We sell low-cost science kits for children of eight and up, through toy shops and schools. We want a solar powered Mars rover that a child puts together, drives across the floor and folds away.

1. Volume is 100,000 a year. It is a cheap product.
2. It has six wheels, six folding wings and two folding masts, one with a camera head and one with a dish.
3. It runs on sunlight alone, or on one AA cell (IEC LR6, up to 14.5 mm across and 49.2 to 50.5 mm long). The child selects sun, off or battery.
4. Sunlight must never charge the cell, and a cell put in backwards must do nothing.
5. On a smooth, level indoor floor it drives straight ahead at 40 mm/s or more. Steering is not needed.
6. Open for play, it is at most 250 mm wide, 160 mm long and 130 mm high.
7. Folded, it fits a space 125 mm wide, 140 mm long and 95 mm high.
8. It weighs at most 185 g with the cell.
9. It survives a child's hand pressing down with 50 N on the middle of the battery cover.
10. Wings and masts stay at whatever angle the child leaves them.
11. The child needs one small screwdriver and no glue or solder. The battery cover opens only with that tool, and opening it must leave no small loose parts.
12. We are a plastics moulder. Each piece gets its own tool, and we can afford no more than six moving slides in the whole set. Wiring is done by a small bench team.

# The design

**1. What the sun can push**

The rover is budgeted at 165 g with its cell, or 1.62 N. I take rolling drag as 7% of that, 0.11 N. On 30 mm wheels the axle then needs 0.11 N × 15 mm = 1.7 mN·m. The sun sets the limit: a small potted solar cell of 36.6 × 31 mm gives 2 V and 35 mA.

The motor is a coreless type, 7 mm across and 14 mm long, which runs at 7,500 rpm on 1.5 V and 30 mA. It gives 1.2 mN·m an ampere, less about 0.006 mN·m of its own drag.

- Four gear stages of 3:1 (81:1, 66% efficient) need 1.7 / (81 × 0.66) + 0.006 = 0.038 mN·m, or 32 mA. Any haze stops the rover.
- A single-start worm of 27:1 with two spur stages also gives 243:1. At about 30% in the worm it needs 29 mA, which is little better.
- Five spur stages (243:1, 0.9⁵ = 59%) need 0.018 mN·m, or 15 mA. That is under half of what the sun gives, so I take these.

At the motor's rated speed the wheels turn at 7,500 / 243 = 31 rpm, which is 48 mm/s. On the AA cell the axle stalls at 0.09 × 243 × 0.59 = 13 mN·m.

**2. One driven axle, and arms that only look jointed**

Driving all six wheels would take gear trains out along the arms. I drive the middle pair on one axle. The four idlers sit 0.3 mm higher, which keeps load on the driven wheels. If only half the weight rests there, the floor must give a friction of 0.11 / 0.81 = 0.14.

Working rocker and bogie pivots would add pieces and loose joints for obstacles that an indoor floor doesn't have. Each side is therefore one ABS arm with its pivots moulded on. The idlers snap on split stubs.

**3. The gearbox is a flat row between two shells**

All gears are module 0.5, with 9 teeth driving 27, on centres of 9 mm. Four identical compound gears stand in a row, each 2.6 mm further sideways than the last, so each small gear meets the next wheel. One tool makes all four. They are acetal and run on 2 × 20 mm steel pins, trapped at the joint of two ABS shells that snap together.

The axle is 2 mm hexagon steel. Its flats key gear, journals and wheels, so it needs no machined seats. Two forks in the tub locate the gear and the left journal.

**4. One real solar cell, and wings for show**

Cells on the wings would need leads across six hinges. One cell on the deck already gives twice the current needed, so the wings are plain clear polycarbonate.

The deck's plate is 105 × 110 mm. It carries the solar cell in front and the AA cell crosswise behind, under a hatch.

**5. Hinges that hold by their own spring**

Each wing has 2.6 mm pins that snap into open troughs. The deck's troughs are moulded 0.16 mm narrower than the pin, and that grip gives the friction. A main wing with its tip weighs about 7 g and pulls at most about 2 mN·m; I estimate 11 mN·m of friction. The clear troughs for the tip wings grip by only 0.12 mm, because polycarbonate cracks under steady stress.

Shoulders on the deck stop the main and rear wings level. The tip wings have heels that bear under the main wing, so a press on a tip pushes its pins into their seats.

The camera mast uses the same kind of jaws on a 2.6 mm bar. The dish post has a sprung fork.

**6. Folding is a stack with a fixed order**

The wings overlap when folded, so they lie at different heights. Tips and masts go first, then the left rear wing, the right rear wing, and last the main wings. Folded height is set by the fixed antenna, whose top is 86 mm above the floor.

**7. Two supplies that never meet**

A three-position slide switch connects the motor to the solar cell, to nothing, or to the AA cell. It never joins the two supplies.

At the plus end of the battery trough, guides about 9.5 mm apart pass the cell's 5 mm nub but not its flat end. A reversed cell should therefore make no contact. The free contact leaves stand 48.4 mm apart, so even a 49.2 mm cell is gripped.

The hatch screw is waisted to 1.5 mm behind its thread and stays in a 1.75 mm hole.

**8. Making it**

- Tub, deck, hatch, road wheels, arms, blocks, shells, switch clamp, masts and ornaments: injection moulded ABS. Hinge lips are formed through windows beneath them, which saves slides. Where mould halves shut along an edge of a piece, the faces lean, mostly by 3 degrees.
- Wings: polycarbonate, in polished tools.
- Gears and axle journals: acetal. The gear wheels' gates sit in webs sunk 0.5 mm, so no stub of plastic rubs.
- Slides: two for each arm and one for the nose box, five in all.
- Axle: drawn hexagon wire, cut, chamfered, tumbled and nickel plated.
- Battery contacts: stamped spring steel, nickel plated.
- Pads for solar cell and motor: die-cut foam tape.
- Bought: motor, switch, solar cell, plug and socket, gear pins, hatch screw, AA cell.

Round pegs press into hexagonal holes 0.08 mm smaller across the flats. Six lines of contact give way, so the fit tolerates moulding scatter.

**9. Assembly and service**

1. The bench team closes the gearbox round the wired motor, and fits and wires solar cell, contacts and plug in the deck. Switch, socket and motor form one harness that passes no closed hole.
2. The child fits switch and clamp in the tub, then lays in the axle with its gear and journals.
3. The gearbox presses on over the axle. The side blocks slide into the tub's walls, and the drive wheels push on.
4. Idlers snap on the arms, and the arms plug into the blocks.
5. The nose box presses on the deck, the plug is connected, and the deck presses on the tub.
6. Masts, dish and ornaments follow, then main and rear wings. Tip wings go in on edge and turn out level.
7. The AA cell goes in and the hatch is screwed shut. Changing a cell takes that one screw.

**10. Check against the brief**

- Volume: suits moulding. Cost: not costed; one tool a piece makes the tool set the large item. The 31 tools, bought pieces and bench wiring (eight leads a kit) must be priced before release.
- Wheels, wings and masts: met, six, six and two.
- Sun, off, battery: met by the switch. It is sized to the tub's window and not to one catalogue part, so a supplier must match it. A 14.5 × 50.5 mm cell fits the 15.4 × 56.2 mm trough.
- No charging: met, since the plus leads never join. Reversed cell dead: to be tested, since the guides stop its flat end only about 0.1 mm short of the free leaf. The plus leaf must be set further back.
- Speed: met on the AA cell, 48 mm/s against 40 at the motor's rated load, and straight, on one driven axle. Running in hazy sun, or in sun through a window, is to be tested; if that gives under 15 mA at the 1.1 V that 40 mm/s takes, the solar cell must grow.
- Open size: met with the masts upright, 225 × 142 × 117 mm against 250 × 160 × 130. Missed with the dish mast laid straight back, 59 + 58 + 31 + 22 = 170 mm long; its post must lose 10 mm.
- Folded size: met, 111 × 123 × 86 mm in a space of 125 × 140 × 95.
- Mass: not shown. The 165 g is a budget; the pieces' weights must be added up against 185 g.
- 50 N on the hatch: to be tested, and the weakest point. The rear wheels take 50 × 22.3 / 46.5 = 24 N, 12 N each. A rear leg sees 12 N × 22.5 mm / 9.7 mm³ = 28 MPa. The beam beside its bracket would see 12 × 45.7 / 9.7 = 57 MPa, more than ABS bears, if it worked alone. A stub in the middle wheel's hub has 0.3 mm of play and then shares the load; how much it takes must be measured. The beam must also be deepened there: 5 mm in place of 3.7 gives 57 × (3.7 / 5)² = 31 MPa.
- Holding any angle: to be tested. Steady stress in the clear hinges, an estimated 14 MPa, is at polycarbonate's long-term limit, so their grip must be eased.
- Battery cover: met; it opens only with the screwdriver and keeps its screw.
- Child's assembly: one screwdriver, no glue or solder, met. Snapping in a deck wing takes an estimated 20 to 30 N, or half that one lug at a time; to be tested with children.
- Slides: met, five of the six allowed.

design.py (build123d, millimetres) builds the pieces and their assembly, and ends with product, the parts list, where each made piece names the folder of its shop programs. Its other words: bodies: what moves as one, the first standing still; joins: how the copies of a body hold; joints: a tree, each at 0 in the pose drawn; holds_by: the pair that keeps a setting, or hand, or load; stops: copies that meet at the end of a range; couples: gears, screws, belts and cables; rolls: how it runs on the floor; cables: drawn only; order: each copy with the way it comes from, and how far; show: about six seconds of the product at work; along: threaded on before the wire is fixed; yearly: how many are made in a year; spec: the ratings, loads, sizes and flows of such a product; turn: leaves its place by turning; drives: what moves each axis. Part 1 of 3:

FILE: design.py
"""Solar Mars rover kit: six wheels, six folding wings, two folding masts; it runs on sunlight or one AA cell."""
from functools import cache
from math import acos, atan2, cos, hypot, pi, radians, sin, sqrt, tan

from build123d import *


CUT, KEEP = Mode.SUBTRACT, Mode.INTERSECT
SIDES = (1, -1)  # the rover's left is +x, its nose points to -y
WALL, DRAFT, DEEP_DRAFT = 1.5, 1, 0.6
SHUT_OFF = 3  # the lean of an edge along which the mould's halves shut on each other
CORNER_R, SHELL_R, ROOT_R = 0.7, 0.5, 0.4  # inside corners of tub, deck and nose box, of the gearbox shells, and at the roots of bosses and skirt
TIGHT, KEYED, SLIP, PLAY = 0.08, 0.03, 0.05, 0.25  # on the diameter: pegs, wheels on the axle, gear and sleeves on the axle, running fits
GRIP, LIP = 0.16, 0.22  # sprung jaws are drawn as moulded, this much closer than their pin; one has a lip that stands out so far

# Wheels
WHEEL_R, WHEEL_W, RIM_R, HUB_R = 15, 11.3, 14.5, 3.3
SPOKES, SPOKE_W, TREAD_BARS = 5, 4.5, 20
HUB_W, HUB_BORE, HUB_LAND, BARB = 9, 3.6, 6.5, 0.3
IDLER_LIFT = 0.3  # keeps the load on the driven wheels
FRONT_HUB, MIDDLE_HUB, REAR_HUB = (-44, IDLER_LIFT), (0, 0), (46.5, IDLER_LIFT)  # y, z from the axle
FRONT_X, MIDDLE_X, REAR_X = 35.2, 36.2, 37.7  # the wheels' middle planes
HUB_GAP, HEAD_FLATS, SLIT, STUB_PLAY = 0.3, 2.4, 1.2, 0.6

# Arms and their blocks; heights from the axle
ROCKER, BOGIE, BEAM_KNEE, REAR_KNEE = (-27.5, 18.6), (24, 10.8), (14.5, 18.6), (33.5, 10.6)
BEAM_X, PIVOT_X, PIVOT_D, BOSS_D, BOSS_W = 38.4, 39.6, 8.2, 5, 5.6
PIVOT_FACES = (35.6, 43.2, 44.2)  # inner, outer, cap
ARM_SECTION = [(1.85, 0), (1.75, 2), (1.25, 2.5)]  # a quarter: across, along x
BRACKET_Y, BRACKET_Z, BRACKET_W, BRACKET_H = -3.3, 19.1, 8.3, 4.8
TENON_W, TENON_H, TENON_END = 7.2, 4, 23.2  # wedges in the block and carries the arm
PRONG, PRONG_H, PRONG_BARB, PRONG_SLEEVE = 1.3, 3, 0.42, 16.5  # two prongs only keep the tenon in
PANEL_X, PANEL_FOOT, PANEL_HALF, PANEL_TOP = 26.7, 7, 10.6, 28
FLANGE_FRONT, FLANGE_REAR, FLANGE_TOP, FLANGE_X, GUIDE_TOP = -17, 12, 30, 22.8, 19
AXLE_WAY = 2.9  # a hand's weight on the deck rests the blocks on the axle before it takes a set

# Tub; heights from the axle
BODY_X, BODY_FRONT, BODY_REAR, BODY_R = 26.3, -32.5, 42.5, 3
FLARE_X, FLARE_Y, FLARE_Z = 30, 19.5, 14
SEAM, CREASE, FLOOR, BELLY, FLOOR_T = 21, 8.5, -1.8, -5.5, 1.4
BELLY_FRONT, BELLY_REAR = -9, 17.5
FASCIA_X, POD_X, POD_W, POD_TIP = 23, 12.8, 9.8, -42
CORNER_X, CORNER_Y, CORNER_PAD, STUD_D = 22.3, (BODY_FRONT + 8.2, BODY_REAR - 7), (6.4, 11.5), 2.6
POSTS = [(s * 16.8, y) for s in SIDES for y in (-14, 15)]
PEG_D, PEG_L = 2.8, 3.2
SWITCH_Y, SWITCH_EARS, SWITCH_THROW, SWITCH_PEG = -23.3, 11.5, 2.5, 2.4
SWITCH_BODY, SWITCH_PLATE, SWITCH_PITCH, CLAMP = (16, 7, 5.5), 0.5, 3, (34, 10.2, 2.4)
INSIDE = FLOOR + FLOOR_T

# Gearing: five stages of 9 to 27 teeth, 243 to 1
MODULE, PINION_TEETH, WHEEL_TEETH, SHIFT, BACKLASH = 0.5, 9, 27, 0.3, 0.15
PINION_R, GEAR_R, PINION_W, GEAR_W, COLLAR = 2.85, 7.05, 3.5, 1.8, 0.4
WEB_R, WEB_DEPTH, PINION_CAP = (1.8, 5), 0.5, 1  # the wheels are gated in their webs, sunk as deep as a gate's vestige stands; the pinion on its cap
CENTRES = MODULE * (PINION_TEETH + WHEEL_TEETH) / 2
STAGE = WHEEL_TEETH / PINION_TEETH
STAGGER, FIRST_X = 2.6, -4.5
*GEARS, PINION_AT = [(FIRST_X + k * STAGGER, k * CENTRES) for k in range(5)]  # x of the pinion's end, y
OUTPUT_X, OUTPUT_W = -4.1, 2.3
PIN_D, PIN_L, PIN_X = 2, 20, -9
AXLE_AF, AXLE_L = 2, 74
SLEEVE_D, BEARING_X, BEARING_W, END_FLOAT = 4, 9.9, 2.4, 0.15
THRUST_T = 1.4  # two forks in the tub, which locate the gear and the left sleeve on the axle
MOTOR_D, MOTOR_L, MOTOR_FACE, SHAFT_D, SHAFT_L = 7, 14, 4.6, 1, 5
MOTOR_PAD, MOTOR_PAD_AT, MOTOR_PAD_Z = (10, 4), (MOTOR_FACE - MOTOR_L / 2, PINION_AT[1]), MOTOR_D / 2 - 0.35  # squeezed by a third

# Gearbox shells; heights from their joint, which holds the gear pins
SHELL_X, SHELL_T, POCKET_R, RIM_H, SHELL_BOSS = 12.5, 1.2, 8.15, 8, 5.6
LONG_SHELL, SHORT_SHELL = (-28, 40.6), (-10, 40.6)
FRONT_FEET, REAR_FEET, REAR_BOSSES = ([(s * 9, y) for s in SIDES] for y in (-14.5, 37, 30.5))
SHELL_EAR = (3, 4.2)
CATCHES, CATCH_W, CATCH_Z, LOOP_GAP, LOOP_HALF = (2, 26), 5, 6.3, 0.15, 2.95
LOOP_GROOVE = 0.15  # in the wall under each loop, so that the steel in its window can lean
SOCKET_Y, SOCKET, SOCKET_TAIL, SOCKET_EARS, EAR_T = -13.5, (7.9, 4.5, 6), 6.2, 11, 1  # a PH 2.0 wire-to-wire pair
PLUG_PITCH, PIN_ROW, MATED_H = 2, 0.55, 8
BACKUP_X, TRAP_GAP = 9.4, 0.2  # ribs over the switch clamp, over the gearbox and under the socket keep each in its place

# Deck; heights from its top
DECK_Z, DECK_T = 39.5, 2
DECK_OUTLINE = [(23, -54.5), (31.3, -36.5), (36.3, -36.5), (52.4, 24), (26.5, 55)]
SKIRT = SEAM - DECK_Z
GUSSETS = (-29.5, -25)
HATCH_Y, HATCH_X, HATCH_HALF, HATCH_CLIP, HATCH_T, HATCH_GAP = 22.3, 31.8, 18.4, 4.5, 1.6, 0.2
SCREW_AT, SCREW_SEAT, SCREW_BOSS, PILOT = (-26, 21.8), -1.6, -2.8, 1.7
SCREW_D, SCREW_L, WAIST_D, WAIST_L = 2.2, 8, 1.5, 1.7  # the hatch's hole catches behind the thread
TONGUE_Y, HATCH_RIBS = (13, 23), 14
TROUGH_X, TROUGH_Y, TROUGH_W, TROUGH_FLOOR = 28.1, 32.9, 15.4, -16.8  # for an AA cell, IEC LR6: 14.5 x 50.5
TRAY_Y, TRAY_FLOOR = (6.5, 23.7), -6
SOLAR_X, SOLAR_Y, SOLAR_T, PAD_T, LEAD_HOLE_Y = 18.3, (-30, 1), 2.6, 1, -2.5
SOLAR_FLOOR = 0.1 - SOLAR_T - PAD_T
PAD, PAD_R, PADS_Y = (30, 8), 1, (-24, -12)
ANTENNA_AT, ANTENNA_BOSS, FLUTES, SPIGOT_D, ROD_PEG = (-16, -47), 5, 6, 6, 3.2
ANTENNA_D, ANTENNA_H, ROD_D, ROD_L, SPIGOT_L = 10, 14, 4, 23, 3
BARB_ROOM = 0.25  # between the rod's barbs and the sleeve's spigot, more than their lengths scatter
DISC_AT, DISC_BOSS, DISC_PEG = (16, -47.5), 3.3, (4.2, 4)
DISC_D, DISC_OUT, DISC_Z = 13.3, 11.5, 7
NOSE_PEGS = [(s * 4.5, -44) for s in SIDES]
NOSE_BACK_T = 1.1  # the nose box's rear wall passes between the skirt's root and the mast's bosses
NOSE_X, NOSE_FRONT, NOSE_BOTTOM, LENSES, LENS_Z = (-20, 18), -49.5, -8, (-3, 5), -4.7
NOSE_DRUM, NOSE_DRUM_D, NOSE_DRUM_Z, FINS, FIN_T = (14.6, -45.3), 12.6, -14.8, (-19.8, -10), 2

# Battery contacts
CELL_D, CELL_L = 14.3, 50.3
CELL_Z = TROUGH_FLOOR + CELL_D / 2
STRIP_T, CONTACT_W, CONTACT_H, BRIDGE, LEAF_W, LEAF_GAP = 0.2, 13.6, 15, 2, 4, 1.7
TAIL_Y, TAIL_W, TAIL_L, TAIL_HOLE, TAIL_EYE = 5.2, 2.5, 5.5, 1.5, -4.1
LEAF_ANGLE, TIP_ANGLE, LEAF_R, LEAF_L, LEAF_TIP = 25, 45, 1, 5.8, 1.5
LEAF_FREE = 9  # degrees further than it sits: the free leaves stand 48.4 apart, for cells of 49.2 to 50.5
GUIDE_W, PLUS_STOP, PLUS_LEAN, MINUS_GUIDE, LEAF_STOP = 3, 23.9, 5, 25.6, 1.6  # the plus guides pass only the cell's nub to their leaf
POLARITY_X = 15

# Wings: the hinge runs along y, the plate lies toward +x with its top through the axis
WING_T, WING_EDGE, WING_R, WING_RIM, WING_FIELD, ROOT = 2, 0.5, 3, 1.8, 0.3, 3.4
HINGE_D, CHEEK_D, CHEEK_T, CHEEK_GAP = 2.6, 6, 1.6, 0.2
LUG_TOP, LUG_HALF, LUG_SEAT, LIP_Z, LUG_SLOT, LUG_WEB = 1.8, 2.5, 1.9, 0.95, 1.8, 1.8
LIP_INSET = 0.25  # a lip ends short of its seats, since the window under it widens downward
SHOULDER, HEEL, HEEL_T, TIP_WEB = (3.6, 5.2), 5.4, 1.5, 1.1  # what stops a wing level
MAIN_AT, MAIN_ANGLE, MAIN_LUGS, MAIN_LUG = (45.2, -6.8, 5), -15, (-15.2, 15.2), 12.2
REAR_AT, REAR_ANGLE, REAR_LUGS, REAR_LUG = (36.5, 44.5, 3.4), 40, (-4.75, 4.75), 7.5
TIP_AT, TIP_ANGLE_ON_MAIN, TIP_LUGS, TIP_LUG = (26, 27.6, 0), 75, (-11, 11), 7.2
TIP_FOOT, TIP_GRIP = -5.5, 0.12  # the clear jaws are long and grip lightly, since polycarbonate cracks under steady stress
MAIN_SPAN = 49.6
TIP_EDGE = [(x, TIP_AT[1] - ROOT / sin(radians(TIP_ANGLE_ON_MAIN)) - (x - TIP_AT[0]) / tan(radians(TIP_ANGLE_ON_MAIN))) for x in (MAIN_SPAN, ROOT)]
MAIN_OUTLINE = [(ROOT, -30.3), (38.8, -24.5), *TIP_EDGE]
TIP_OUTLINE = [(ROOT, -24.7), (29.5, -24.7), (29.5, 7.5), (ROOT, 23)]
REAR_OUTLINE = [(ROOT, -18), (40, 8.6), (24.2, 31.5), (ROOT, 15.5)]
# The wings overlap when stowed, so they stack: each tip on its main wing, the left rear wing on the hatch, the right one on that,
# and the main wings on the rear ones, just over the camera's head.
TIP_FOLD, REAR_FOLD, MAIN_FOLD = 180, {1: 184.5, -1: 179.4}, {1: 164.7, -1: 162.5}

# Camera mast; heights from its pivot
MAST_Y, MAST_Z, MAST_D, BASE_PEGS, BASE_PEG_D, BASE_PEG_L = -37, 8, 4, 10, 2.6, 4.8
DRUM_R, DRUM_X, TOE_Y, TOE_Z, BASE_H, FORK_GAP, FORK_T = 3.7, 4.3, -4.2, -3.1, 4.3, 0.1, 1.4
BASE_WINDOW = (-1.8, 3.4)
MAST_RANGE = (-10, 93)  # from the toe on the base to the head on the hatch; the room under the toe lets its jaw open over the bar
BARREL_Z, BARREL_R, BARREL_X, RINGS = 40.3, 4.6, 14.6, (-11.4, 0, 11.4)
SHELF_Z, SHELF_X, SHELF_Y = (44.2, 46.2), 16.3, 5.2
LENS_X, WINDOW_X = 6, -5.4
HOODS = [(0, 14.2, 54.3, -4.3, 2), *((s * 12.2, 6.3, 52, -2.9, 1.1) for s in SIDES)]  # x, width, top, front, radius
HOOD_BACK, HOOD_RIBS = 4.3, (-4, 0, 4)
COLLAR_D, COLLAR_Z, STUDS = 5.9, (8.3, 18.8), [(s * 5.2, -5) for s in SIDES]

# Dish post, dish and feed frame; heights from their pivots
POST_Y, POST_Z, POST_D, POST_PIN, KNUCKLE_Z = 58.3, 0.4, 3.7, 2.4, 31
CRADLE_X, HOOD_X, ARCH_R = (6.2, 8), (8, 10.3), 3.2
FOOT_R, FOOT_Z, FOOT_T, FOOT_HALF, FOOT_GAP, FOOT_SQUEEZE = 4.1, 2.6, 1.6, 1.9, 2, 0.12  # the fork is drawn as moulded, wider than the cradles
FOOT_PINS = {1: 0.5, -1: 1.3}  # under the hoods: the long pin is hooked in first, then the short one snaps
LUG_X, KNUCKLE_R, LUG_WALL = 3.4, 2.3, 1.1
TONGUE_X, TONGUE_T, TONGUE_PRESS, TONGUE_LIP = 1.5, 1.3, 0.2, 0.4  # the lug's rear wall springs on the post's bar
DISH_WINDOW_Y, DISH_WINDOW_Z = -3.2, 2.5
TAB, TAB_STUDS = (-6.8, -1, 19.6, 25), [(-4.8, 21.1), (-4.8, 23.5)]
STAY, STAY_D = ((-3.4, 0, 20), (-1.8, 0, 8)), 1.5
DISH_TILT = 35
POST_RANGE, DISH_RANGE = (-65, 181), (-135, 71)  # the post from the deck's edge to the tub's rear, the dish from one side of its post to the other
BOWL_R, BOWL_T, BOWL_Y, BOWL_Z, BOWL_X, BOWL_HALF = 34, 1.2, -2, 5.9, 16.7, 11
FEED_FEET = [(11, BOWL_Y - 8.3), (-11, BOWL_Y - 8.3), (0, BOWL_Y + 8.8)]
FEED_SEAT, FEED_KNEE, FEED_Z, FEED_PEG, FEED_LEG = 12, 13.3, 19, 1.6, 1.8


def station(axis, at):
    """The sketch plane square to an axis; its coordinates are the other two, in the order x, y, z."""
    return {"x": Plane.YZ.offset(at), "y": Plane.XZ.offset(-at), "z": Plane.XY.offset(at)}[axis]


def raise_sketch(sketch, axis, start, end, draft, mode, blend=0):
    way = Vector(*(float(a == axis) for a in "xyz")) * (1 if end > start else -1)
    face = sketch.face()
    face = -face if draft and face.normal_at().Z > 0.5 else face
    if blend:
        with BuildPart(mode=Mode.PRIVATE) as body:
            extrude(face, abs(end - start), dir=way, taper=draft)
            fillet(body.faces().sort_by(Axis((0, 0, 0), way))[-1].edges(), blend)
        add(body.part, mode=mode)
    else:
        extrude(face, abs(end - start), dir=way, taper=draft, mode=mode)


def edges_in(part, x=(-200, 200), y=(-200, 200), z=(-200, 200)):
    """The edges that lie wholly within these spans; a single number stands for a plane."""
    spans = [sorted(span) if isinstance(span, tuple) else (span, span) for span in (x, y, z)]
    return part.edges().filter_by(lambda edge: all(low - 0.01 < v < high + 0.01 for t in (0, 0.5, 1) for v, (low, high) in zip(edge @ t, spans)))


def round_corners(part, r, **spans):
    """Rounds the inside corners that lie within these spans."""
    fillet(edges_in(part, **spans).filter_by(lambda edge: edge.is_interior), r)


def prism(axis, start, end, outline, r=0, draft=0, mode=Mode.ADD, blend=0):
    """An outline with corners of radius r, extruded along an axis; it narrows toward the end by the draft, and blend rounds that end's edges."""
    area = sum(a[0] * b[1] - a[1] * b[0] for a, b in zip(outline, [*outline[1:], outline[0]]))
    with BuildSketch(station(axis, start)) as sketch:
        Polygon(*(outline if area > 0 else outline[::-1]), align=None)
        if r:
            fillet(sketch.vertices(), r)
    raise_sketch(sketch.sketch, axis, start, end, draft, mode, blend)


def turned(axis, at, profile, mode=Mode.ADD, blend=0, corners=()):
    """A profile of (radius, place along the axis), revolved about that axis through the point at; blend rounds the numbered corners."""
    u, v = at
    origin, along, across = {"x": ((0, u, v), (1, 0, 0), (0, 1, 0)), "y": ((u, 0, v), (0, 1, 0), (1, 0, 0)), "z": ((u, v, 0), (0, 0, 1), (1, 0, 0))}[axis]
    with BuildSketch(Plane(origin, across, Vector(across).cross(Vector(along)))) as sketch:
        Polygon(*profile, align=None)
        if blend:
            fillet([sketch.vertices().sort_by_distance(profile[k])[0] for k in corners], blend)
    revolve(sketch.sketch, Axis(origin, along), mode=mode)


def peg(axis, start, end, at, d, draft=0, lead=0, mode=Mode.ADD, blend=0):
    """A round peg or hole, d across at its start, with a lead-in chamfer or a rounded edge at its end."""
    tip, back = d / 2 - abs(end - start) * tan(radians(draft)), lead if end > start else -lead
    turned(axis, at, [(0, start), (d / 2, start), *([(tip, end - back)] if lead else []), (tip - lead, end), (0, end)], mode, blend, [2])


def pillar(root, end, at, d, draft):
    """An upright boss, d across where it leaves its floor, with a rounded root."""
    tip, foot, sunk = d / 2 - abs(end - root) * tan(radians(draft)), d / 2 + ROOT_R + 0.1, root + (0.2 if end < root else -0.2)
    turned("z", at, [(0, sunk), (foot, sunk), (foot, root), (d / 2, root), (tip, end), (0, end)], blend=ROOT_R, corners=[3])


def bore(axis, mouth, end, at, d, lead=0.3):
    """A hole with a lead-in chamfer at its mouth."""
    turned(axis, at, [(0, mouth), (d / 2 + lead, mouth), (d / 2, mouth + (lead if end > mouth else -lead)), (d / 2, end), (0, end)], CUT)


def drum(x0, x1, at, r, mode=Mode.ADD, blend=0):
    """A cylinder along x whose ends are coned for draft; blend rounds both rims."""
    lean = r * tan(radians(2))
    turned("x", at, [(0, x0), (r, x0 + lean), (r, x1 - lean), (0, x1)], mode, blend, [1, 2])


def hex_bore(axis, mouth, end, at, flats):
    """A hexagonal hole with a lead-in cone. It keys the axle, or grips a round peg on six lines that give."""
    prism(axis, mouth, end, hexagon(flats, at), mode=CUT)
    peg(axis, mouth, mouth + (0.5 if end > mouth else -0.5), at, flats * 1.25, draft=45, mode=CUT)


def rect(u0, u1, v0, v1):
    return [(u0, v0), (u1, v0), (u1, v1), (u0, v1)]


def pad(u, v, w, h):
    return rect(u - w / 2, u + w / 2, v - h / 2, v + h / 2)


def hexagon(flats, at=(0, 0)):
    return [(at[0] + flats / sqrt(3) * cos(k * pi / 3), at[1] + flats / sqrt(3) * sin(k * pi / 3)) for k in range(6)]


def both(half):
    """A symmetric outline from its +x half."""
    return [*half, *((-u, v) for u, v in half[::-1])]


def sided(side, outline):
    return [(side * u, v) for u, v in outline]


def clipped(x, half, clip_x, clip_y, y=0):
    return both([(x - clip_x, y - half), (x, y - half + clip_y), (x, y + half - clip_y), (x - clip_x, y + half)])


def arch(u, foot, centre, r):
    """A sketch: a strip from its foot to a half round about (u, centre)."""
    way = 1 if centre > foot else -1
    with BuildSketch() as sketch:
        with BuildLine():
            Polyline((u - r, centre), (u - r, foot), (u + r, foot), (u + r, centre))
            ThreePointArc((u + r, centre), (u, centre + way * r), (u - r, centre))
        make_face()
    return sketch.sketch


def arched(axis, start, end, u, foot, centre, r, draft=0, mode=Mode.ADD, blend=0):
    raise_sketch(station(axis, start) * arch(u, foot, centre, r), axis, start, end, draft, mode, blend)


def ball(at, d):
    with Locations(at):
        Sphere(d / 2)


def strut(a, b, d):
    with BuildSketch(Plane(a, z_dir=Vector(b) - Vector(a))) as sketch:
        Circle(d / 2)
    extrude(sketch.sketch, (Vector(b) - Vector(a)).length)


def other_hand(piece):
    with BuildPart() as part:
        add(piece)
        mirror(about=Plane.YZ, mode=Mode.REPLACE)
    return part.part


def hinge_place(at, angle, side=1):
    return Location((side * at[0], at[1], at[2]), (0, 0, side * angle))


# Wheels and suspension

@cache
def wheel_blank():
    """Rim, hub, five hollow spokes and two staggered rows of tread bars; the outer face is +z."""
    h, hub = WHEEL_W / 2, HUB_W / 2
    with BuildPart() as spoke:
        for end in (h, -h):
            prism("z", 0, end, rect(1.5, RIM_R - 0.6, -SPOKE_W / 2, SPOKE_W / 2), draft=1.5)
        turned("z", (0, 0), [(2, hub), (7.5, 2.6), (RIM_R - 0.5, h - 0.2), (RIM_R - 0.5, 0.2 - h), (8, -2.8), (2, -hub)], KEEP)
    with BuildPart() as channel:
        prism("z", -h, 1.4, rect(HUB_R + 0.2, RIM_R - 1.5, -1.1, 1.1), r=0.5, draft=DRAFT)
    with BuildPart() as bar:
        prism("z", 0, h - 0.3, [(RIM_R - 0.4, -0.85), (WHEEL_R, -0.55), (WHEEL_R, 0.55), (RIM_R - 0.4, 0.85)], draft=DEEP_DRAFT)
    with BuildPart() as part:
        turned("z", (0, 0), [(RIM_R, 0), (RIM_R - 0.1, h), (RIM_R - 1.1, h), (RIM_R - 1.4, 0), (RIM_R - 1.1, -h), (RIM_R - 0.1, -h)])
        for end in (hub, -hub):
            peg("z", 0, end, (0, 0), 2 * HUB_R, DRAFT)
        with PolarLocations(0, SPOKES, start_angle=18):
            add(spoke.part)
            add(channel.part, mode=CUT)
        with PolarLocations(0, TREAD_BARS):
            add(bar.part)
        with PolarLocations(0, TREAD_BARS, start_angle=180 / TREAD_BARS):
            add(bar.part, rotation=(180, 0, 0))
    return part.part


def make_idler_wheel():
    h = HUB_W / 2
    with BuildPart() as part:
        add(wheel_blank())
        bore("z", h, -h, (0, 0), HUB_BORE, 0.4)
        peg("z", -h, h - HUB_LAND, (0, 0), HUB_BORE + 2 * BARB + 0.4, DRAFT, mode=CUT)  # room for the stub's head
    return part.part


def make_drive_wheel():
    h = HUB_W / 2
    with BuildPart() as part:
        add(wheel_blank())
        bore("z", h, h - 2.6, (0, 0), HUB_BORE, 0.4)  # clears the arm's middle stub
        hex_bore("z", -h, AXLE_L / 2 - MIDDLE_X, (0, 0), AXLE_AF - KEYED)
    return part.part


def boss_x(wheel_x):
    """The middle of an arm's end boss, outside its wheel."""
    return wheel_x + HUB_W / 2 + HUB_GAP + BOSS_W / 2


def run(a, b, *steps):
    """Points (y, z, x) on the straight from a to b: each step is (distance from a, x)."""
    length = hypot(b[0] - a[0], b[1] - a[1])
    return [(a[0] + (b[0] - a[0]) * s / length, a[1] + (b[1] - a[1]) * s / length, x) for s, x in steps]


FRONT_LEG = [*run(ROCKER, FRONT_HUB, (0, PIVOT_X), (5.4, PIVOT_X), (8.6, 44.3), (17, 44.3), (20.3, boss_x(FRONT_X))), (*FRONT_HUB, boss_x(FRONT_X))]
MIDDLE_LEG = [*run(BOGIE, MIDDLE_HUB, (0, PIVOT_X), (5.5, PIVOT_X), (9, 45.3), (18, 45.3), (21.5, boss_x(MIDDLE_X))), (*MIDDLE_HUB, boss_x(MIDDLE_X))]
REAR_LEG = [*run(BOGIE, REAR_KNEE, (0, PIVOT_X), (2.4, PIVOT_X), (7.2, 46.6)), *run(REAR_KNEE, REAR_HUB, (0, 46.6), (9, 46.6), (12.5, boss_x(REAR_X))), (*REAR_HUB, boss_x(REAR_X))]
BEAM = [*run(ROCKER, BEAM_KNEE, (0, PIVOT_X), (12.5, PIVOT_X), (15.5, BEAM_X)), (*BEAM_KNEE, BEAM_X), (*BOGIE, BEAM_X)]


def limb(path, section, mitred=True):
    """A bar of one section (across, along x) through points (y, z, x). Mitred at its cranks as at its knees, it keeps its thickness."""
    runs = [Vector(0, b[0] - a[0], b[1] - a[1]) for a, b in zip(path, path[1:])]
    legs = [(r.normalized(), atan2(b[2] - a[2], r.length)) for r, a, b in zip(runs, path, path[1:])]
    faces = []
    for (y, z, x), (before, rise), (after, next_rise) in zip(path, [legs[0], *legs], [*legs, legs[-1]]):
        way, crank = (before + after).normalized(), (rise + next_rise) / 2
        across = Vector(0, -way.Z, way.Y) / way.dot(after)
        out = (Vector(cos(crank), 0, 0) - way * sin(crank)) / cos(crank - rise) if mitred else Vector(1, 0, 0)
        faces.append(Face(Wire.make_polygon([Vector(x, y, z) + across * u + out * v for u, v in section])))
    loft(faces, ruled=True)


@cache
def idler_stub():
    """A split stub toward -x with a barbed head."""
    r, shoulder = (HUB_BORE - PLAY) / 2, -(HUB_GAP + HUB_LAND + 0.2)
    with BuildPart() as part:
        turned("x", (0, 0), [(0, shoulder), (HUB_BORE / 2 + BARB, shoulder), (HUB_BORE / 2 + BARB, shoulder - 0.5), (r - 0.3, shoulder - 1.9), (0, shoulder - 1.9)])
        prism("x", shoulder, shoulder - 2, pad(0, 0, 2 * HUB_BORE, HEAD_FLATS), mode=KEEP)  # so that the closed head passes the bore
        peg("x", 0.5, shoulder, (0, 0), 2 * r)
        prism("x", -HUB_GAP, shoulder - 2, pad(0, 0, SLIT, 2 * HUB_BORE), mode=CUT)  # the slit stands upright
        for k in SIDES:  # flats keep the mould's seam off the hub
            prism("x", -HUB_GAP, shoulder, rect(k * (r - 0.05), k * (r + 1), -1, 1), mode=CUT)
    return part.part


@cache
def make_left_arm():
    """Rocker and bogie in one moulding, about the axle."""
    upper = [*ARM_SECTION, *((-u, v) for u, v in ARM_SECTION[::-1])]
    section = [*upper, *((u, -v) for u, v in upper[-2:0:-1])]
    with BuildPart() as part:
        for path in (BEAM, FRONT_LEG, MIDDLE_LEG, REAR_LEG):
            limb(path, section)
        for at in (ROCKER, BOGIE):
            r = PIVOT_D / 2
            inner, outer, cap = PIVOT_FACES
            turned("x", at, [(0, inner), (r - 0.45, inner), (r - 0.05, inner + 0.4), (r, BEAM_X), (r, PIVOT_X + 0.3), (r - 0.05, outer - 0.4), (r - 0.45, outer), (2.6, outer), (2.4, cap), (0, cap)])
            for mouth, floor in ((inner, BEAM_X), (cap, PIVOT_X + 1)):
                peg("x", mouth, floor, at, 2.5, DRAFT, mode=CUT)
        for at, wheel_x in ((FRONT_HUB, FRONT_X), (MIDDLE_HUB, MIDDLE_X), (REAR_HUB, REAR_X)):
            inner, outer = boss_x(wheel_x) - BOSS_W / 2, boss_x(wheel_x) + BOSS_W / 2
            for end, lead in ((inner, 0), (outer, 0.4)):
                peg("x", boss_x(wheel_x), end, at, BOSS_D, DRAFT, lead)
            peg("x", outer, outer - 2, at, 2.4, DRAFT, mode=CUT)
            if at == MIDDLE_HUB:
                peg("x", inner, inner - 2.4, at, HUB_BORE - STUB_PLAY, lead=0.4)  # runs free until a load bends the arm
            else:
                with Locations((inner, *at)):
                    add(idler_stub())
        bracket = pad(BRACKET_Y, BRACKET_Z, BRACKET_W, BRACKET_H)
        prism("x", BEAM_X, PANEL_X, bracket, r=0.5, draft=DEEP_DRAFT)
        low, high = BRACKET_Z - BRACKET_H / 2, BRACKET_Z + BRACKET_H / 2
        turned("z", (BEAM_X, BRACKET_Y), [(0, low - 1), (1.9, low - 1), (2, low + 0.1), (BRACKET_W / 2 - 0.2, low + 0.2), (BRACKET_W / 2 - 0.2, high - 0.2), (0, high - 0.1)])
        prism("x", PANEL_X, TENON_END, pad(BRACKET_Y, BRACKET_Z, TENON_W, TENON_H), r=0.5, draft=DEEP_DRAFT)
        half, shoulder = TENON_W / 2 - 0.05, PRONG_SLEEVE - 0.05
        prong = [(TENON_END, half - PRONG - 0.5), (TENON_END, half), (shoulder, half), (shoulder, half + PRONG_BARB), (shoulder - 0.3, half + PRONG_BARB),
                 (shoulder - 1.9, half - 0.3), (shoulder - 1.9, half - PRONG + 0.1), (TENON_END - 0.5, half - PRONG)]
        for k in SIDES:
            prism("z", BRACKET_Z - PRONG_H / 2, BRACKET_Z + PRONG_H / 2, [(x, BRACKET_Y + k * v) for x, v in prong])
    return part.part


def make_right_arm():
    return other_hand(make_left_arm())


def panel_outline(grow=0):
    """The block's panel, and the notch for it in the walls of tub and deck."""
    return both([(PANEL_FOOT + grow, 0), (PANEL_HALF + grow, SEAM), (PANEL_HALF - 0.2 + grow, PANEL_TOP - 2 + grow), (PANEL_HALF - 0.9 + grow, PANEL_TOP - 0.6 + grow), (PANEL_HALF - 2.4, PANEL_TOP + grow)])


@cache
def make_left_block():
    """Slides down into the tub's wall over the axle, and carries the arm."""
    wall = BODY_X - WALL - 0.1
    with BuildPart() as part:
        prism("y", FLANGE_FRONT, FLANGE_REAR, [(FLANGE_X + 0.2, 0), (wall - SEAM * tan(radians(DRAFT)), 0), (wall - 0.05, GUIDE_TOP), (wall - 0.15, FLANGE_TOP), (FLANGE_X, FLANGE_TOP), (FLANGE_X, GUIDE_TOP)])
        prism("x", FLANGE_X - 1, PANEL_X, rect(FLANGE_FRONT, FLANGE_REAR, 0, FLANGE_TOP), r=1.5, mode=KEEP)
        prism("x", FLANGE_X + 1, PANEL_X, panel_outline(), draft=DEEP_DRAFT)
        below, above = BRACKET_Z - TENON_H / 2 - WALL, BRACKET_Z + TENON_H / 2 + WALL
        for outline in (both([(PANEL_FOOT - 1.2, 3.4), (PANEL_HALF - 2.5, below)]), rect(2, PANEL_HALF - 2.3, below + 1.2, above - 1.2), rect(2 - PANEL_HALF, PANEL_HALF - 2, above, PANEL_TOP - 1.8)):
            prism("x", FLANGE_X - 0.1, PANEL_X - WALL, outline, r=0.8, draft=DRAFT, mode=CUT)  # cored from inside
        prism("x", TENON_END, PRONG_SLEEVE, pad(BRACKET_Y, BRACKET_Z, TENON_W + 2.7, TENON_H + 2.7), r=1.2, draft=DEEP_DRAFT)  # the prongs catch behind this sleeve
        prism("x", PANEL_X, TENON_END, pad(BRACKET_Y, BRACKET_Z, TENON_W, TENON_H), r=0.5, draft=DEEP_DRAFT, mode=CUT)
        prism("x", PRONG_SLEEVE, TENON_END, pad(BRACKET_Y, BRACKET_Z, TENON_W + 0.07, TENON_H + 0.07), r=0.5, draft=DEEP_DRAFT, mode=CUT)
        prism("x", PANEL_X, PANEL_X - 0.3, pad(BRACKET_Y, BRACKET_Z, TENON_W + 0.4, TENON_H + 0.4), r=0.6, draft=40, mode=CUT)
        peg("x", FLANGE_X - 1, PANEL_X, MIDDLE_HUB, AXLE_WAY, mode=CUT)
    return part.part


def make_right_block():
    return other_hand(make_left_block())


# Tub

def flare_outline(grow):
    return [(BODY_X + grow, FLARE_Y - 0.4 * grow), (FLARE_X + grow, FLARE_Y + FLARE_X - BODY_X - 0.4 * grow), (FLARE_X + grow, BODY_REAR + grow)]


def fascia_outline():
    """The panel that carries the pods, (x, z): its ends lean, since the mould shuts there"""
    return both([(FASCIA_X - (SEAM - CREASE) * tan(radians(SHUT_OFF)), CREASE), (FASCIA_X, SEAM)])


def tub_form(wall, floor, blend=0):
    """The tub as a solid, or the room inside it, whose lower edges are rounded."""
    x, front, rear = BODY_X - wall, BODY_FRONT + wall, BODY_REAR - wall
    with BuildPart() as part:
        prism("z", SEAM, BELLY - 1, rect(-x, x, front, rear), r=BODY_R - wall, draft=DRAFT)
        prism("x", -FLARE_X, FLARE_X, [(front - 2.2, SEAM + 1), (front + 2, FLOOR + floor), (BELLY_FRONT + wall - 0.4, FLOOR + floor), (BELLY_FRONT + wall, BELLY + floor),
                                       (BELLY_REAR - 2 - wall, BELLY + floor), (BELLY_REAR - wall, FLOOR + floor), (rear + 1, FLOOR + floor), (rear + 1, SEAM + 1)], mode=KEEP)
        if blend:
            fillet(edges_in(part, z=(BELLY, 0)) + edges_in(part, y=(front, front + 3), z=(FLOOR, CREASE / 2)), blend)
        (u, v), *flare = flare_outline(-wall)
        prism("z", SEAM, FLARE_Z + floor, both([(u - 3, v - 3), *flare]), r=BODY_R - wall, draft=DRAFT, blend=blend)
    return part.part


def make_tub():
    bulge = OUTPUT_X + OUTPUT_W / 2
    with BuildPart() as part:
        add(tub_form(0, 0))
        round_corners(part, CORNER_R, y=(BELLY_FRONT - 1, BELLY_REAR), z=FLOOR)
        with BuildPart(mode=Mode.PRIVATE) as fascia:
            prism("x", -FASCIA_X, FASCIA_X, [(BODY_FRONT + 1, CREASE), (BODY_FRONT - 0.25, CREASE), (BODY_FRONT - 0.05, SEAM), (BODY_FRONT + 1, SEAM)])
            prism("y", BODY_FRONT - 1, BODY_FRONT + 1, fascia_outline(), mode=KEEP)
        add(fascia.part)
        with BuildPart(mode=Mode.PRIVATE) as cove:  # under the fascia and the pods
            end = fascia_outline()[0][0]
            prism("x", -end, end, [(BODY_FRONT - 0.25, CREASE), (BODY_FRONT + 0.2, CREASE), (BODY_FRONT + 0.5, CREASE - 1), (BODY_FRONT + 1, CREASE - 1), (BODY_FRONT + 1, CREASE + 1)])
            round_corners(cove, ROOT_R, y=BODY_FRONT + 0.2, z=CREASE)
        add(cove.part)
        with BuildPart(mode=Mode.PRIVATE) as cove:  # under the flare
            prism("z", SEAM, CREASE, rect(-BODY_X, BODY_X, BODY_FRONT, BODY_REAR), r=BODY_R, draft=DRAFT)
            prism("z", FLARE_Z, SEAM, rect(-FLARE_X, FLARE_X, BODY_FRONT - 2, BODY_REAR + 2))
            round_corners(cove, CORNER_R, z=FLARE_Z)
            prism("z", FLARE_Z - 1, FLARE_Z + 1, both([(BODY_X - 1, FLARE_Y - 0.7), (BODY_X + 1, FLARE_Y + 1.3), (BODY_X + 1, BODY_REAR - 0.3)]), mode=KEEP)
        add(cove.part)
        for s in SIDES:  # two open pods on the nose
            arched("z", CREASE, SEAM, s * POD_X, BODY_FRONT + 2.5, POD_TIP + POD_W / 2, POD_W / 2, draft=6)
            prism("x", s * (POD_X - POD_W / 2), s * (POD_X + POD_W / 2), [(BODY_FRONT - 0.4, SEAM), (POD_TIP, SEAM - 2.6), (POD_TIP, SEAM)], mode=CUT)
            arched("z", SEAM, CREASE + WALL, s * POD_X, BODY_FRONT - 0.1, POD_TIP + POD_W / 2, POD_W / 2 - 2.3, draft=DRAFT, mode=CUT, blend=CORNER_R)
        drum(bulge - 4, bulge + 4, MIDDLE_HUB, GEAR_R + 2.3)
        add(tub_form(WALL, FLOOR_T, CORNER_R), mode=CUT)
        drum(bulge - 2.6, bulge + 2.6, MIDDLE_HUB, GEAR_R + 0.9, CUT, CORNER_R)
        for s in SIDES:
            for y in CORNER_Y:  # corner pads, each with two studs
                prism("z", FLOOR + 0.2, FLOOR - 1, pad(s * CORNER_X, y, *CORNER_PAD), r=1.4, draft=5)
                for k in SIDES:
                    peg("z", FLOOR - 1, FLOOR - 1.4, (s * CORNER_X, y + k * STUD_D), STUD_D, lead=0.2)
            for y, way, foot in ((FLANGE_FRONT, 1, INSIDE), (FLANGE_REAR, -1, BELLY + FLOOR_T)):  # guides for the block
                guide = [(25.2, -1.6), (FLANGE_X - 1.4, -1.6), (FLANGE_X - 1.4, 2), (FLANGE_X + 0.1, 2), (FLANGE_X + 0.1, -0.1), (25.2, -0.1)]
                prism("z", foot - 0.1, GUIDE_TOP, [(s * u, y + way * v) for u, v in guide], draft=DEEP_DRAFT)
            prism("z", BELLY + FLOOR_T - 0.1, -0.1, pad(s * (BEARING_X + BEARING_W / 2), 0, BEARING_W, SLEEVE_D + 3.4), draft=DRAFT)
            peg("x", s * (BEARING_X - 1), s * (BEARING_X + BEARING_W + 1), MIDDLE_HUB, SLEEVE_D + PLAY, mode=CUT)
            prism("x", s * (FLANGE_X + 1), s * FLARE_X, panel_outline(0.1), mode=CUT)
            peg("x", s * (FLANGE_X + 1), s * FLARE_X, MIDDLE_HUB, AXLE_WAY, mode=CUT)
            peg("z", INSIDE, INSIDE + 3, (s * SWITCH_EARS, SWITCH_Y), SWITCH_PEG, lead=0.3)
            prism("z", INSIDE, CENTRES - EAR_T - TRAP_GAP, pad(s * (SOCKET_EARS / 2 - 0.3), SOCKET_Y, 1.4, 3), draft=DEEP_DRAFT)
        for x, foot in ((OUTPUT_X + OUTPUT_W + COLLAR + END_FLOAT, -GEAR_R - 1.2), (-OUTPUT_X - END_FLOAT - THRUST_T, BELLY + FLOOR_T - 0.1)):
            prism("z", foot, -0.1, rect(x, x + THRUST_T, -3, 3), draft=DEEP_DRAFT)
            peg("x", x - 0.1, x + THRUST_T + 0.1, MIDDLE_HUB, AXLE_AF + 0.7, mode=CUT)
        with BuildPart(mode=Mode.PRIVATE) as posts:
            for at in POSTS:
                foot = INSIDE if at[1] < BELLY_FRONT else BELLY + FLOOR_T
                peg("z", foot, SEAM, at, 3.5, DEEP_DRAFT)
                for size in ((5.4, 1.5), (1.5, 5.4)):
                    prism("z", foot, SEAM, pad(*at, *size), draft=DEEP_DRAFT)
            add(tub_form(WALL / 2, FLOOR_T / 2), mode=KEEP)  # the rear ones end in the wall of the belly's ramp
        add(posts.part)
        for at in POSTS:
            peg("z", SEAM, SEAM + PEG_L, at, PEG_D, lead=0.4)
        for at in (*FRONT_FEET, *REAR_FEET):
            peg("z", INSIDE, INSIDE + PEG_L, at, PEG_D, lead=0.4)
        prism("z", FLOOR, INSIDE, pad(0, SWITCH_Y, 15, 6.6), r=0.5, mode=CUT)
    return part.part


def make_switch_clamp():
    """Presses on the tub's two pegs over the switch's ears; it is open at the rear, to pass the soldered leads."""
    length, width, height = CLAMP
    with BuildPart() as part:
        prism("z", 0, height, pad(0, 0, length, width), r=1, draft=DRAFT)
        prism("z", 0, height, rect(-SWITCH_BODY[0] / 2 - 0.25, SWITCH_BODY[0] / 2 + 0.25, -SWITCH_BODY[1] / 2 - 0.25, width), mode=CUT)
        for s in SIDES:
            hex_bore("z", 0, height, (s * SWITCH_EARS, 0), SWITCH_PEG - TIGHT)
    return part.part


# Gearbox

def teeth(count, shift, tip):
    """A sketch of involute teeth at 20 degrees, one of them on +x."""
    pitch, pressure = MODULE * count / 2, radians(20)
    base, root = pitch * cos(pressure), pitch - MODULE * (1.25 - shift)
    half = (MODULE * (pi / 2 + 2 * shift * tan(pressure)) - BACKLASH / 2) / (2 * pitch) + tan(pressure) - pressure
    flank = [(r, half - tan(acos(base / r)) + acos(base / r)) for r in (base, (2 * base + tip) / 3, tip)]
    polar = lambda r, a: (r * cos(a), r * sin(a))
    with BuildSketch() as sketch:
        with BuildLine():
            for k in range(count):
                a, step = 2 * pi * k / count, 2 * pi / count
                for way in SIDES:
                    Line(polar(root, a + way * half), polar(base, a + way * half))
                    ThreePointArc(*(polar(r, a + way * t) for r, t in flank))
                Line(polar(tip, a - flank[-1][1]), polar(tip, a + flank[-1][1]))
                Line(polar(root, a + half), polar(root, a + step - half))
        make_face()
    return sketch.sketch


def make_pinion():
    """Its cap stops it on the end of the motor's shaft."""
    depth = MOTOR_FACE + SHAFT_L - PINION_AT[0]
    with BuildPart() as part:
        extrude(teeth(PINION_TEETH, SHIFT, PINION_R), PINION_W)
        peg("z", PINION_W, PINION_W + PINION_CAP, (0, 0), 3, lead=0.2)
        hex_bore("z", 0, depth, (0, 0), SHAFT_D - TIGHT)
    return part.part


def sunk_web(face):
    inner, outer = WEB_R
    turned("z", (0, 0), [(inner, face), (inner + 0.2, face - WEB_DEPTH), (outer - 0.2, face - WEB_DEPTH), (outer, face)], CUT)


def make_compound_gear():
    face = PINION_W + GEAR_W
    with BuildPart() as part:
        extrude(teeth(PINION_TEETH, SHIFT, PINION_R), PINION_W)
        extrude(Pos(0, 0, PINION_W) * teeth(WHEEL_TEETH, -SHIFT, GEAR_R), GEAR_W)
        sunk_web(face)
        peg("z", face, face + COLLAR, (0, 0), 3.2)
        peg("z", 0, face + COLLAR, (0, 0), PIN_D + 0.1, mode=CUT)
    return part.part


def make_output_gear():
    """About the rover's middle, with its sunk web to the right. It runs between the right sleeve and a fork in the tub."""
    face = -OUTPUT_X
    with BuildPart() as part:
        extrude(Pos(0, 0, face - OUTPUT_W) * teeth(WHEEL_TEETH, -SHIFT, GEAR_R), OUTPUT_W)
        sunk_web(face)
        peg("z", face - OUTPUT_W, face - OUTPUT_W - COLLAR, (0, 0), 3.6)
        hex_bore("z", face, face - OUTPUT_W - COLLAR, (0, 0), AXLE_AF + SLIP)
    return part.part


def make_gear_pin():
    with BuildPart() as part:
        peg("z", 0, PIN_L, (0, 0), PIN_D)
        chamfer(part.edges().filter_by(GeomType.CIRCLE), 0.2)
    return part.part


def make_axle():
    """It floats through gear and sleeves; the wheels bottom on its ends, and the arms keep them."""
    end = AXLE_L / 2
    with BuildPart() as part:
        prism("z", -end, end, hexagon(AXLE_AF))
        turned("z", (0, 0), [(0, -end), (0.85, -end), (1.25, 0.4 - end), (1.25, end - 0.4), (0.85, end), (0, end)], KEEP)
    return part.part


def make_axle_sleeve():
    """A round journal for the hexagonal axle. Its barrel fills the room between the bearing and the gear, or on the left a fork in the tub."""
    barrel = END_FLOAT - BEARING_X - OUTPUT_X
    with BuildPart() as part:
        peg("z", 0, BEARING_W + 0.6, (0, 0), SLEEVE_D, lead=0.3)
        peg("z", 0, barrel, (0, 0), SLEEVE_D + 1.2, DRAFT, lead=0.5)
        hex_bore("z", barrel, BEARING_W + 0.6, (0, 0), AXLE_AF + SLIP)
    return part.part


def gear_pockets(wall=0, blend=0):
    for x, y in GEARS:
        drum(x - PLAY - wall, x + PINION_W + GEAR_W + COLLAR + PLAY + wall, (y, 0), POCKET_R + wall, blend=blend)


@cache
def gear_humps(wall):
    """What stands over the gear pockets on the floors of both shells, rounded where it meets the floor and its neighbours."""
    with BuildPart() as part:
        prism("z", 0, SHELL_T, rect(-SHELL_X, SHELL_X, *LONG_SHELL))
        gear_pockets(wall)
        split(bisect_by=Plane.XY)
        round_corners(part, SHELL_R, z=(SHELL_T, 2 * POCKET_R))
        split(bisect_by=Plane.XY.offset(SHELL_T))
        mirror(about=Plane.XY)
    return part.part


def gear_rooms(wall=0):
    """The stepped pockets, motor cradle and pin seats on both sides of the shells' joint, or the humps over them."""
    x, y = PINION_AT
    with BuildPart() as part:
        if wall:
            add(gear_humps(wall))
        else:
            gear_pockets(blend=SHELL_R)
        for _, gear_y in GEARS:
            peg("x", PIN_X - 0.2 - wall, PIN_X + PIN_L + 0.2 + wall, (gear_y, 0), PIN_D + 0.04 + 2 * wall)
        drum(MOTOR_FACE - MOTOR_L - 0.15 - wall, MOTOR_FACE + 0.15 + wall, (y, 0), (MOTOR_D + 0.04) / 2 + wall)
        prism("z", 0, MOTOR_PAD_Z + PAD_T + wall, pad(*MOTOR_PAD_AT, *(v + 0.4 + 2 * wall for v in MOTOR_PAD)))
        drum(x - PLAY - wall, x + PINION_W + PINION_CAP + 0.5 + wall, (y, 0), PINION_R + 0.6 + wall)
        if not wall:
            peg("x", -SHELL_X - 1, x, (y, 0), 2.6)  # for the motor's shaft, and its leads, which are laid in
    return part.part


def catch_outline(y):
    """A lug from the side, (y, z). Its flanks lean, as do those of its loop's window, since the mould shuts there."""
    return [(y + u, z) for u, z in both([(CATCH_W / 2 + CATCH_Z * tan(radians(SHUT_OFF)), 0), (CATCH_W / 2, CATCH_Z)])]

def make_long_shell():
    """The upper shell: a tray with humps for four gears and the motor, four bosses, two windows, two ears and a lug for each loop."""
    front, rear = LONG_SHELL
    inner, foot, top = SHELL_X - SHELL_T, INSIDE - CENTRES, SEAM - CENTRES - TRAP_GAP
    with BuildPart() as bosses:  # the deck lies over them; the left rear one stands on the last hump
        for at, height in ((FRONT_FEET[0], RIM_H), (REAR_BOSSES[0], top)):
            peg("z", 0, height, at, SHELL_BOSS, DEEP_DRAFT)
        mirror(about=Plane.YZ)
    with BuildPart() as part:
        prism("z", 0, RIM_H, rect(-SHELL_X, SHELL_X, front, rear), r=1.5, draft=DEEP_DRAFT)
        with BuildPart(mode=Mode.PRIVATE) as tray:
            prism("z", RIM_H, SHELL_T, rect(-inner, inner, front + SHELL_T, rear - SHELL_T), r=SHELL_R + 0.2, draft=DEEP_DRAFT)
            add(bosses.part, mode=CUT)
            fillet(edges_in(tray, y=(front + 3, rear - 3)).filter_by(lambda edge: abs(edge.center().X) > inner - 0.1 and edge.bounding_box().size.Z > 1), SHELL_R + 0.1)
            fillet(edges_in(tray, z=SHELL_T), SHELL_R)
        add(tray.part, mode=CUT)
        add(bosses.part)
        add(gear_rooms(1))
        split(bisect_by=Plane.XY)
        for at in FRONT_FEET:
            pillar(0, foot, at, SHELL_BOSS, DEEP_DRAFT)
            hex_bore("z", foot, foot + PEG_L + 0.1, at, PEG_D - TIGHT)
            prism("z", RIM_H, foot + PEG_L + 0.1, hexagon(PEG_D + 0.4, at), draft=DEEP_DRAFT, mode=CUT)
        for x, y in REAR_BOSSES:
            prism("z", top, POCKET_R + 1 if x > 0 else SHELL_T, hexagon(PEG_D + 0.4, (x, y)), draft=DEEP_DRAFT, mode=CUT)
        for s in SIDES:
            prism("z", 0, SHELL_T, rect(s * (SHELL_X - 2), s * (SHELL_X + SHELL_EAR[0]), front + 0.1, front + SHELL_EAR[1]), r=0.4)
            for y in CATCHES:
                reach = SHELL_X + LOOP_GAP + 0.35
                with BuildPart(mode=Mode.PRIVATE) as lug:
                    prism("y", y - CATCH_W, y + CATCH_W, sided(s, [(inner + 0.5, 0), (SHELL_X, 0), (reach, CATCH_Z - 0.6), (reach, CATCH_Z), (inner + 0.5, CATCH_Z)]))
                    prism("x", s * inner, s * reach, catch_outline(y), mode=KEEP)
                add(lug.part)
        add(gear_rooms(), mode=CUT)
        prism("z", 0, SHELL_T, pad(0, SWITCH_Y, 16, 5.5), r=0.5, mode=CUT)
        prism("z", 0, SHELL_T, pad(0, SOCKET_Y, SOCKET[0] - TIGHT, SOCKET[1] - TIGHT), mode=CUT)  # the wired socket comes up through it as far as its ears
        prism("z", 0, 0.3, pad(0, SOCKET_Y, SOCKET[0] + 0.5, SOCKET[1] + 0.5), draft=45, mode=CUT)
        for s in SIDES:
            prism("z", 0, foot + SWITCH_PLATE + CLAMP[2] + TRAP_GAP, pad(s * BACKUP_X, SWITCH_Y, 1.4, 5.5), draft=DRAFT)
    return part.part


def loop_window(y):
    return [(y + u, z) for u, z in both([(LOOP_HALF, 0), (CATCH_W / 2 + 0.1, CATCH_Z + 0.05)])]


def gear_slot(mode=Mode.ADD):
    """Where the output gear comes up through the first hump."""
    drum(OUTPUT_X - 0.65, OUTPUT_X + OUTPUT_W + 0.7, (0, -CENTRES), GEAR_R + 0.5, mode)


def make_short_shell():
    """The lower shell: humps, a slot for the output gear, two axle bearings, two feet and four snap loops."""
    front, rear = SHORT_SHELL
    depth, axle, foot = 5, (0, -CENTRES), INSIDE - CENTRES
    with BuildPart() as part:
        for inset, start, end, mode, blend in ((0, 0, -depth, Mode.ADD, 0), (SHELL_T, -depth, -SHELL_T, CUT, SHELL_R)):
            with BuildSketch(station("z", start)) as tray:
                Polygon(*rect(inset - SHELL_X, SHELL_X - inset, front + inset, rear - inset), align=None)
                fillet(tray.vertices().group_by(Axis.Y)[0], 6 - inset)
            raise_sketch(tray.sketch, "z", start, end, DEEP_DRAFT, mode, blend)
        add(gear_rooms(1))
        split(bisect_by=Plane.XY, keep=Keep.BOTTOM)
        for at in REAR_FEET:
            peg("z", -0.5, foot, at, SHELL_BOSS, DEEP_DRAFT)
            hex_bore("z", foot, foot + PEG_L + 1.4, at, PEG_D - TIGHT)
        for s in SIDES:
            prism("z", -0.5, -CENTRES, pad(s * (BEARING_X + BEARING_W / 2), 0, BEARING_W, SLEEVE_D + 3.4), draft=DEEP_DRAFT)
            peg("x", s * (BEARING_X - 1), s * (BEARING_X + BEARING_W + 1), axle, SLEEVE_D + 0.1, mode=CUT)  # the weight runs here, and sets the last mesh
            for y in CATCHES:
                x, half = SHELL_X + LOOP_GAP, LOOP_HALF
                for k in SIDES:
                    prism("z", -SHELL_T, 0, rect(s * (SHELL_X - 0.5), s * (x + 1.1), y + k * half, y + k * (half + 1.7)))
                prism("z", 0, CATCH_Z + 1.6, rect(s * x, s * (x + 1.1), y - half - 1.7, y + half + 1.7), draft=0.5)
                prism("x", s * SHELL_X, s * (x + 2), loop_window(y), mode=CUT)
                groove = SHELL_X - LOOP_GROOVE
                prism("y", y - half, y + half, sided(s, [(groove, 0), (x, 0), (x, -depth), (groove - depth * tan(radians(DEEP_DRAFT)), -depth)]), mode=CUT)
        add(gear_rooms(), mode=CUT)
        gear_slot(CUT)
        peg("x", -BEARING_X + 1, BEARING_X - 1, axle, SLEEVE_D + 0.4, mode=CUT)
        peg("x", -BEARING_X + 1, OUTPUT_X, axle, SLEEVE_D + 2, mode=CUT)
    return part.part


# Deck

def lip_windows(length):
    """Where a hinge lug has its snap lips, with a window under them: (from, to) along the hinge."""
    count = 2 if length > 10 else 1
    width = (length - (count + 1) * LUG_SEAT) / count
    return [(y + LIP_INSET, y + width - LIP_INSET) for y in (LUG_SEAT - length / 2 + k * (width + LUG_SEAT) for k in range(count))]


def window_outline(y0, y1, foot):
    """A lip's window from the side, (y, z): its ends lean, since the mould shuts there."""
    lean = (LIP_Z - foot) * tan(radians(SHUT_OFF))
    return [(y0 - lean, foot), (y1 + lean, foot), (y1, LIP_Z), (y0, LIP_Z)]


def window_shaft(y0, y1, foot, grip):
    """The way up through a lug for the steel that forms a lip."""
    r, grow = (HINGE_D - grip) / 2, (-2 - foot) * tan(radians(DRAFT))
    with BuildPart() as part:
        prism("x", -LUG_HALF, LUG_HALF, window_outline(y0, y1, foot))
        prism("y", y0 - 1, y1 + 1, both([(r + grow, foot), (r, -2), (r, 0)]), mode=KEEP)
    return part.part


def hinge_trough(length, foot, web, grip=GRIP):
    """What is cut from a lug: seats that grip the pin, windows with a lip that snaps over it, and a slot that lets both walls spring."""
    r, half = (HINGE_D - grip) / 2, length / 2 + 0.1
    mouth = [(r, LUG_TOP - 0.6), (r + 0.15, LUG_TOP)]
    ends = [-half, *(y for window in lip_windows(length) for y in window), half]
    with BuildPart() as part:
        peg("y", -half, half, (0, 0), HINGE_D)
        prism("y", -half, half, rect(-r, r, -HINGE_D, 0), mode=KEEP)
        for y0, y1 in zip(ends[::2], ends[1::2]):
            prism("y", y0, y1, both([(r, 0), *mouth]))
        for y0, y1 in lip_windows(length):
            prism("y", y0, y1, [(r, -2), *mouth, (-r - 0.15, LUG_TOP), (LIP - r, LIP_Z + 0.1), (LIP - r, LIP_Z - 0.15), (-r, LIP_Z - 0.15), (-r, -2)])
            add(window_shaft(y0, y1, foot, grip))
        prism("y", -half, half, both([(LUG_SLOT / 2 - 0.08, foot + web), (LUG_SLOT / 2, 0)]), r=0.5)
    return part.part


def hinge_lug(length, foot):
    """A lug on the deck. Its shoulder stops the wing level, and stands free of the jaws."""
    with BuildPart() as part:
        prism("z", foot, LUG_TOP, pad(0, 0, 2 * LUG_HALF, length), draft=DRAFT)
        prism("y", -length, length, [(LUG_HALF - 0.6, LUG_TOP), (LUG_HALF, LUG_TOP - 0.7), (LUG_HALF, LUG_TOP)], mode=CUT)
        prism("z", foot, foot + LUG_WEB, rect(0, SHOULDER[1], -length / 2, length / 2), draft=DRAFT)
        prism("z", foot, -WING_T, rect(*SHOULDER, -length / 2, length / 2), draft=DRAFT)
    return part.part


def deck_lugs():
    """Place, length and foot of each of the deck's eight hinge lugs, with +x outward."""
    return [(hinge_place(at, angle, s) * Location((0, y, 0), (0, 0, 90 - 90 * s)), length, -DECK_T - at[2])
            for s in SIDES for at, angle, lugs, length in ((MAIN_AT, MAIN_ANGLE, MAIN_LUGS, MAIN_LUG), (REAR_AT, REAR_ANGLE, REAR_LUGS, REAR_LUG)) for y in lugs]


def hatch_outline(grow=0):
    return clipped(HATCH_X + grow, HATCH_HALF + grow, HATCH_CLIP + 0.6 * grow, HATCH_CLIP + 0.6 * grow, HATCH_Y)
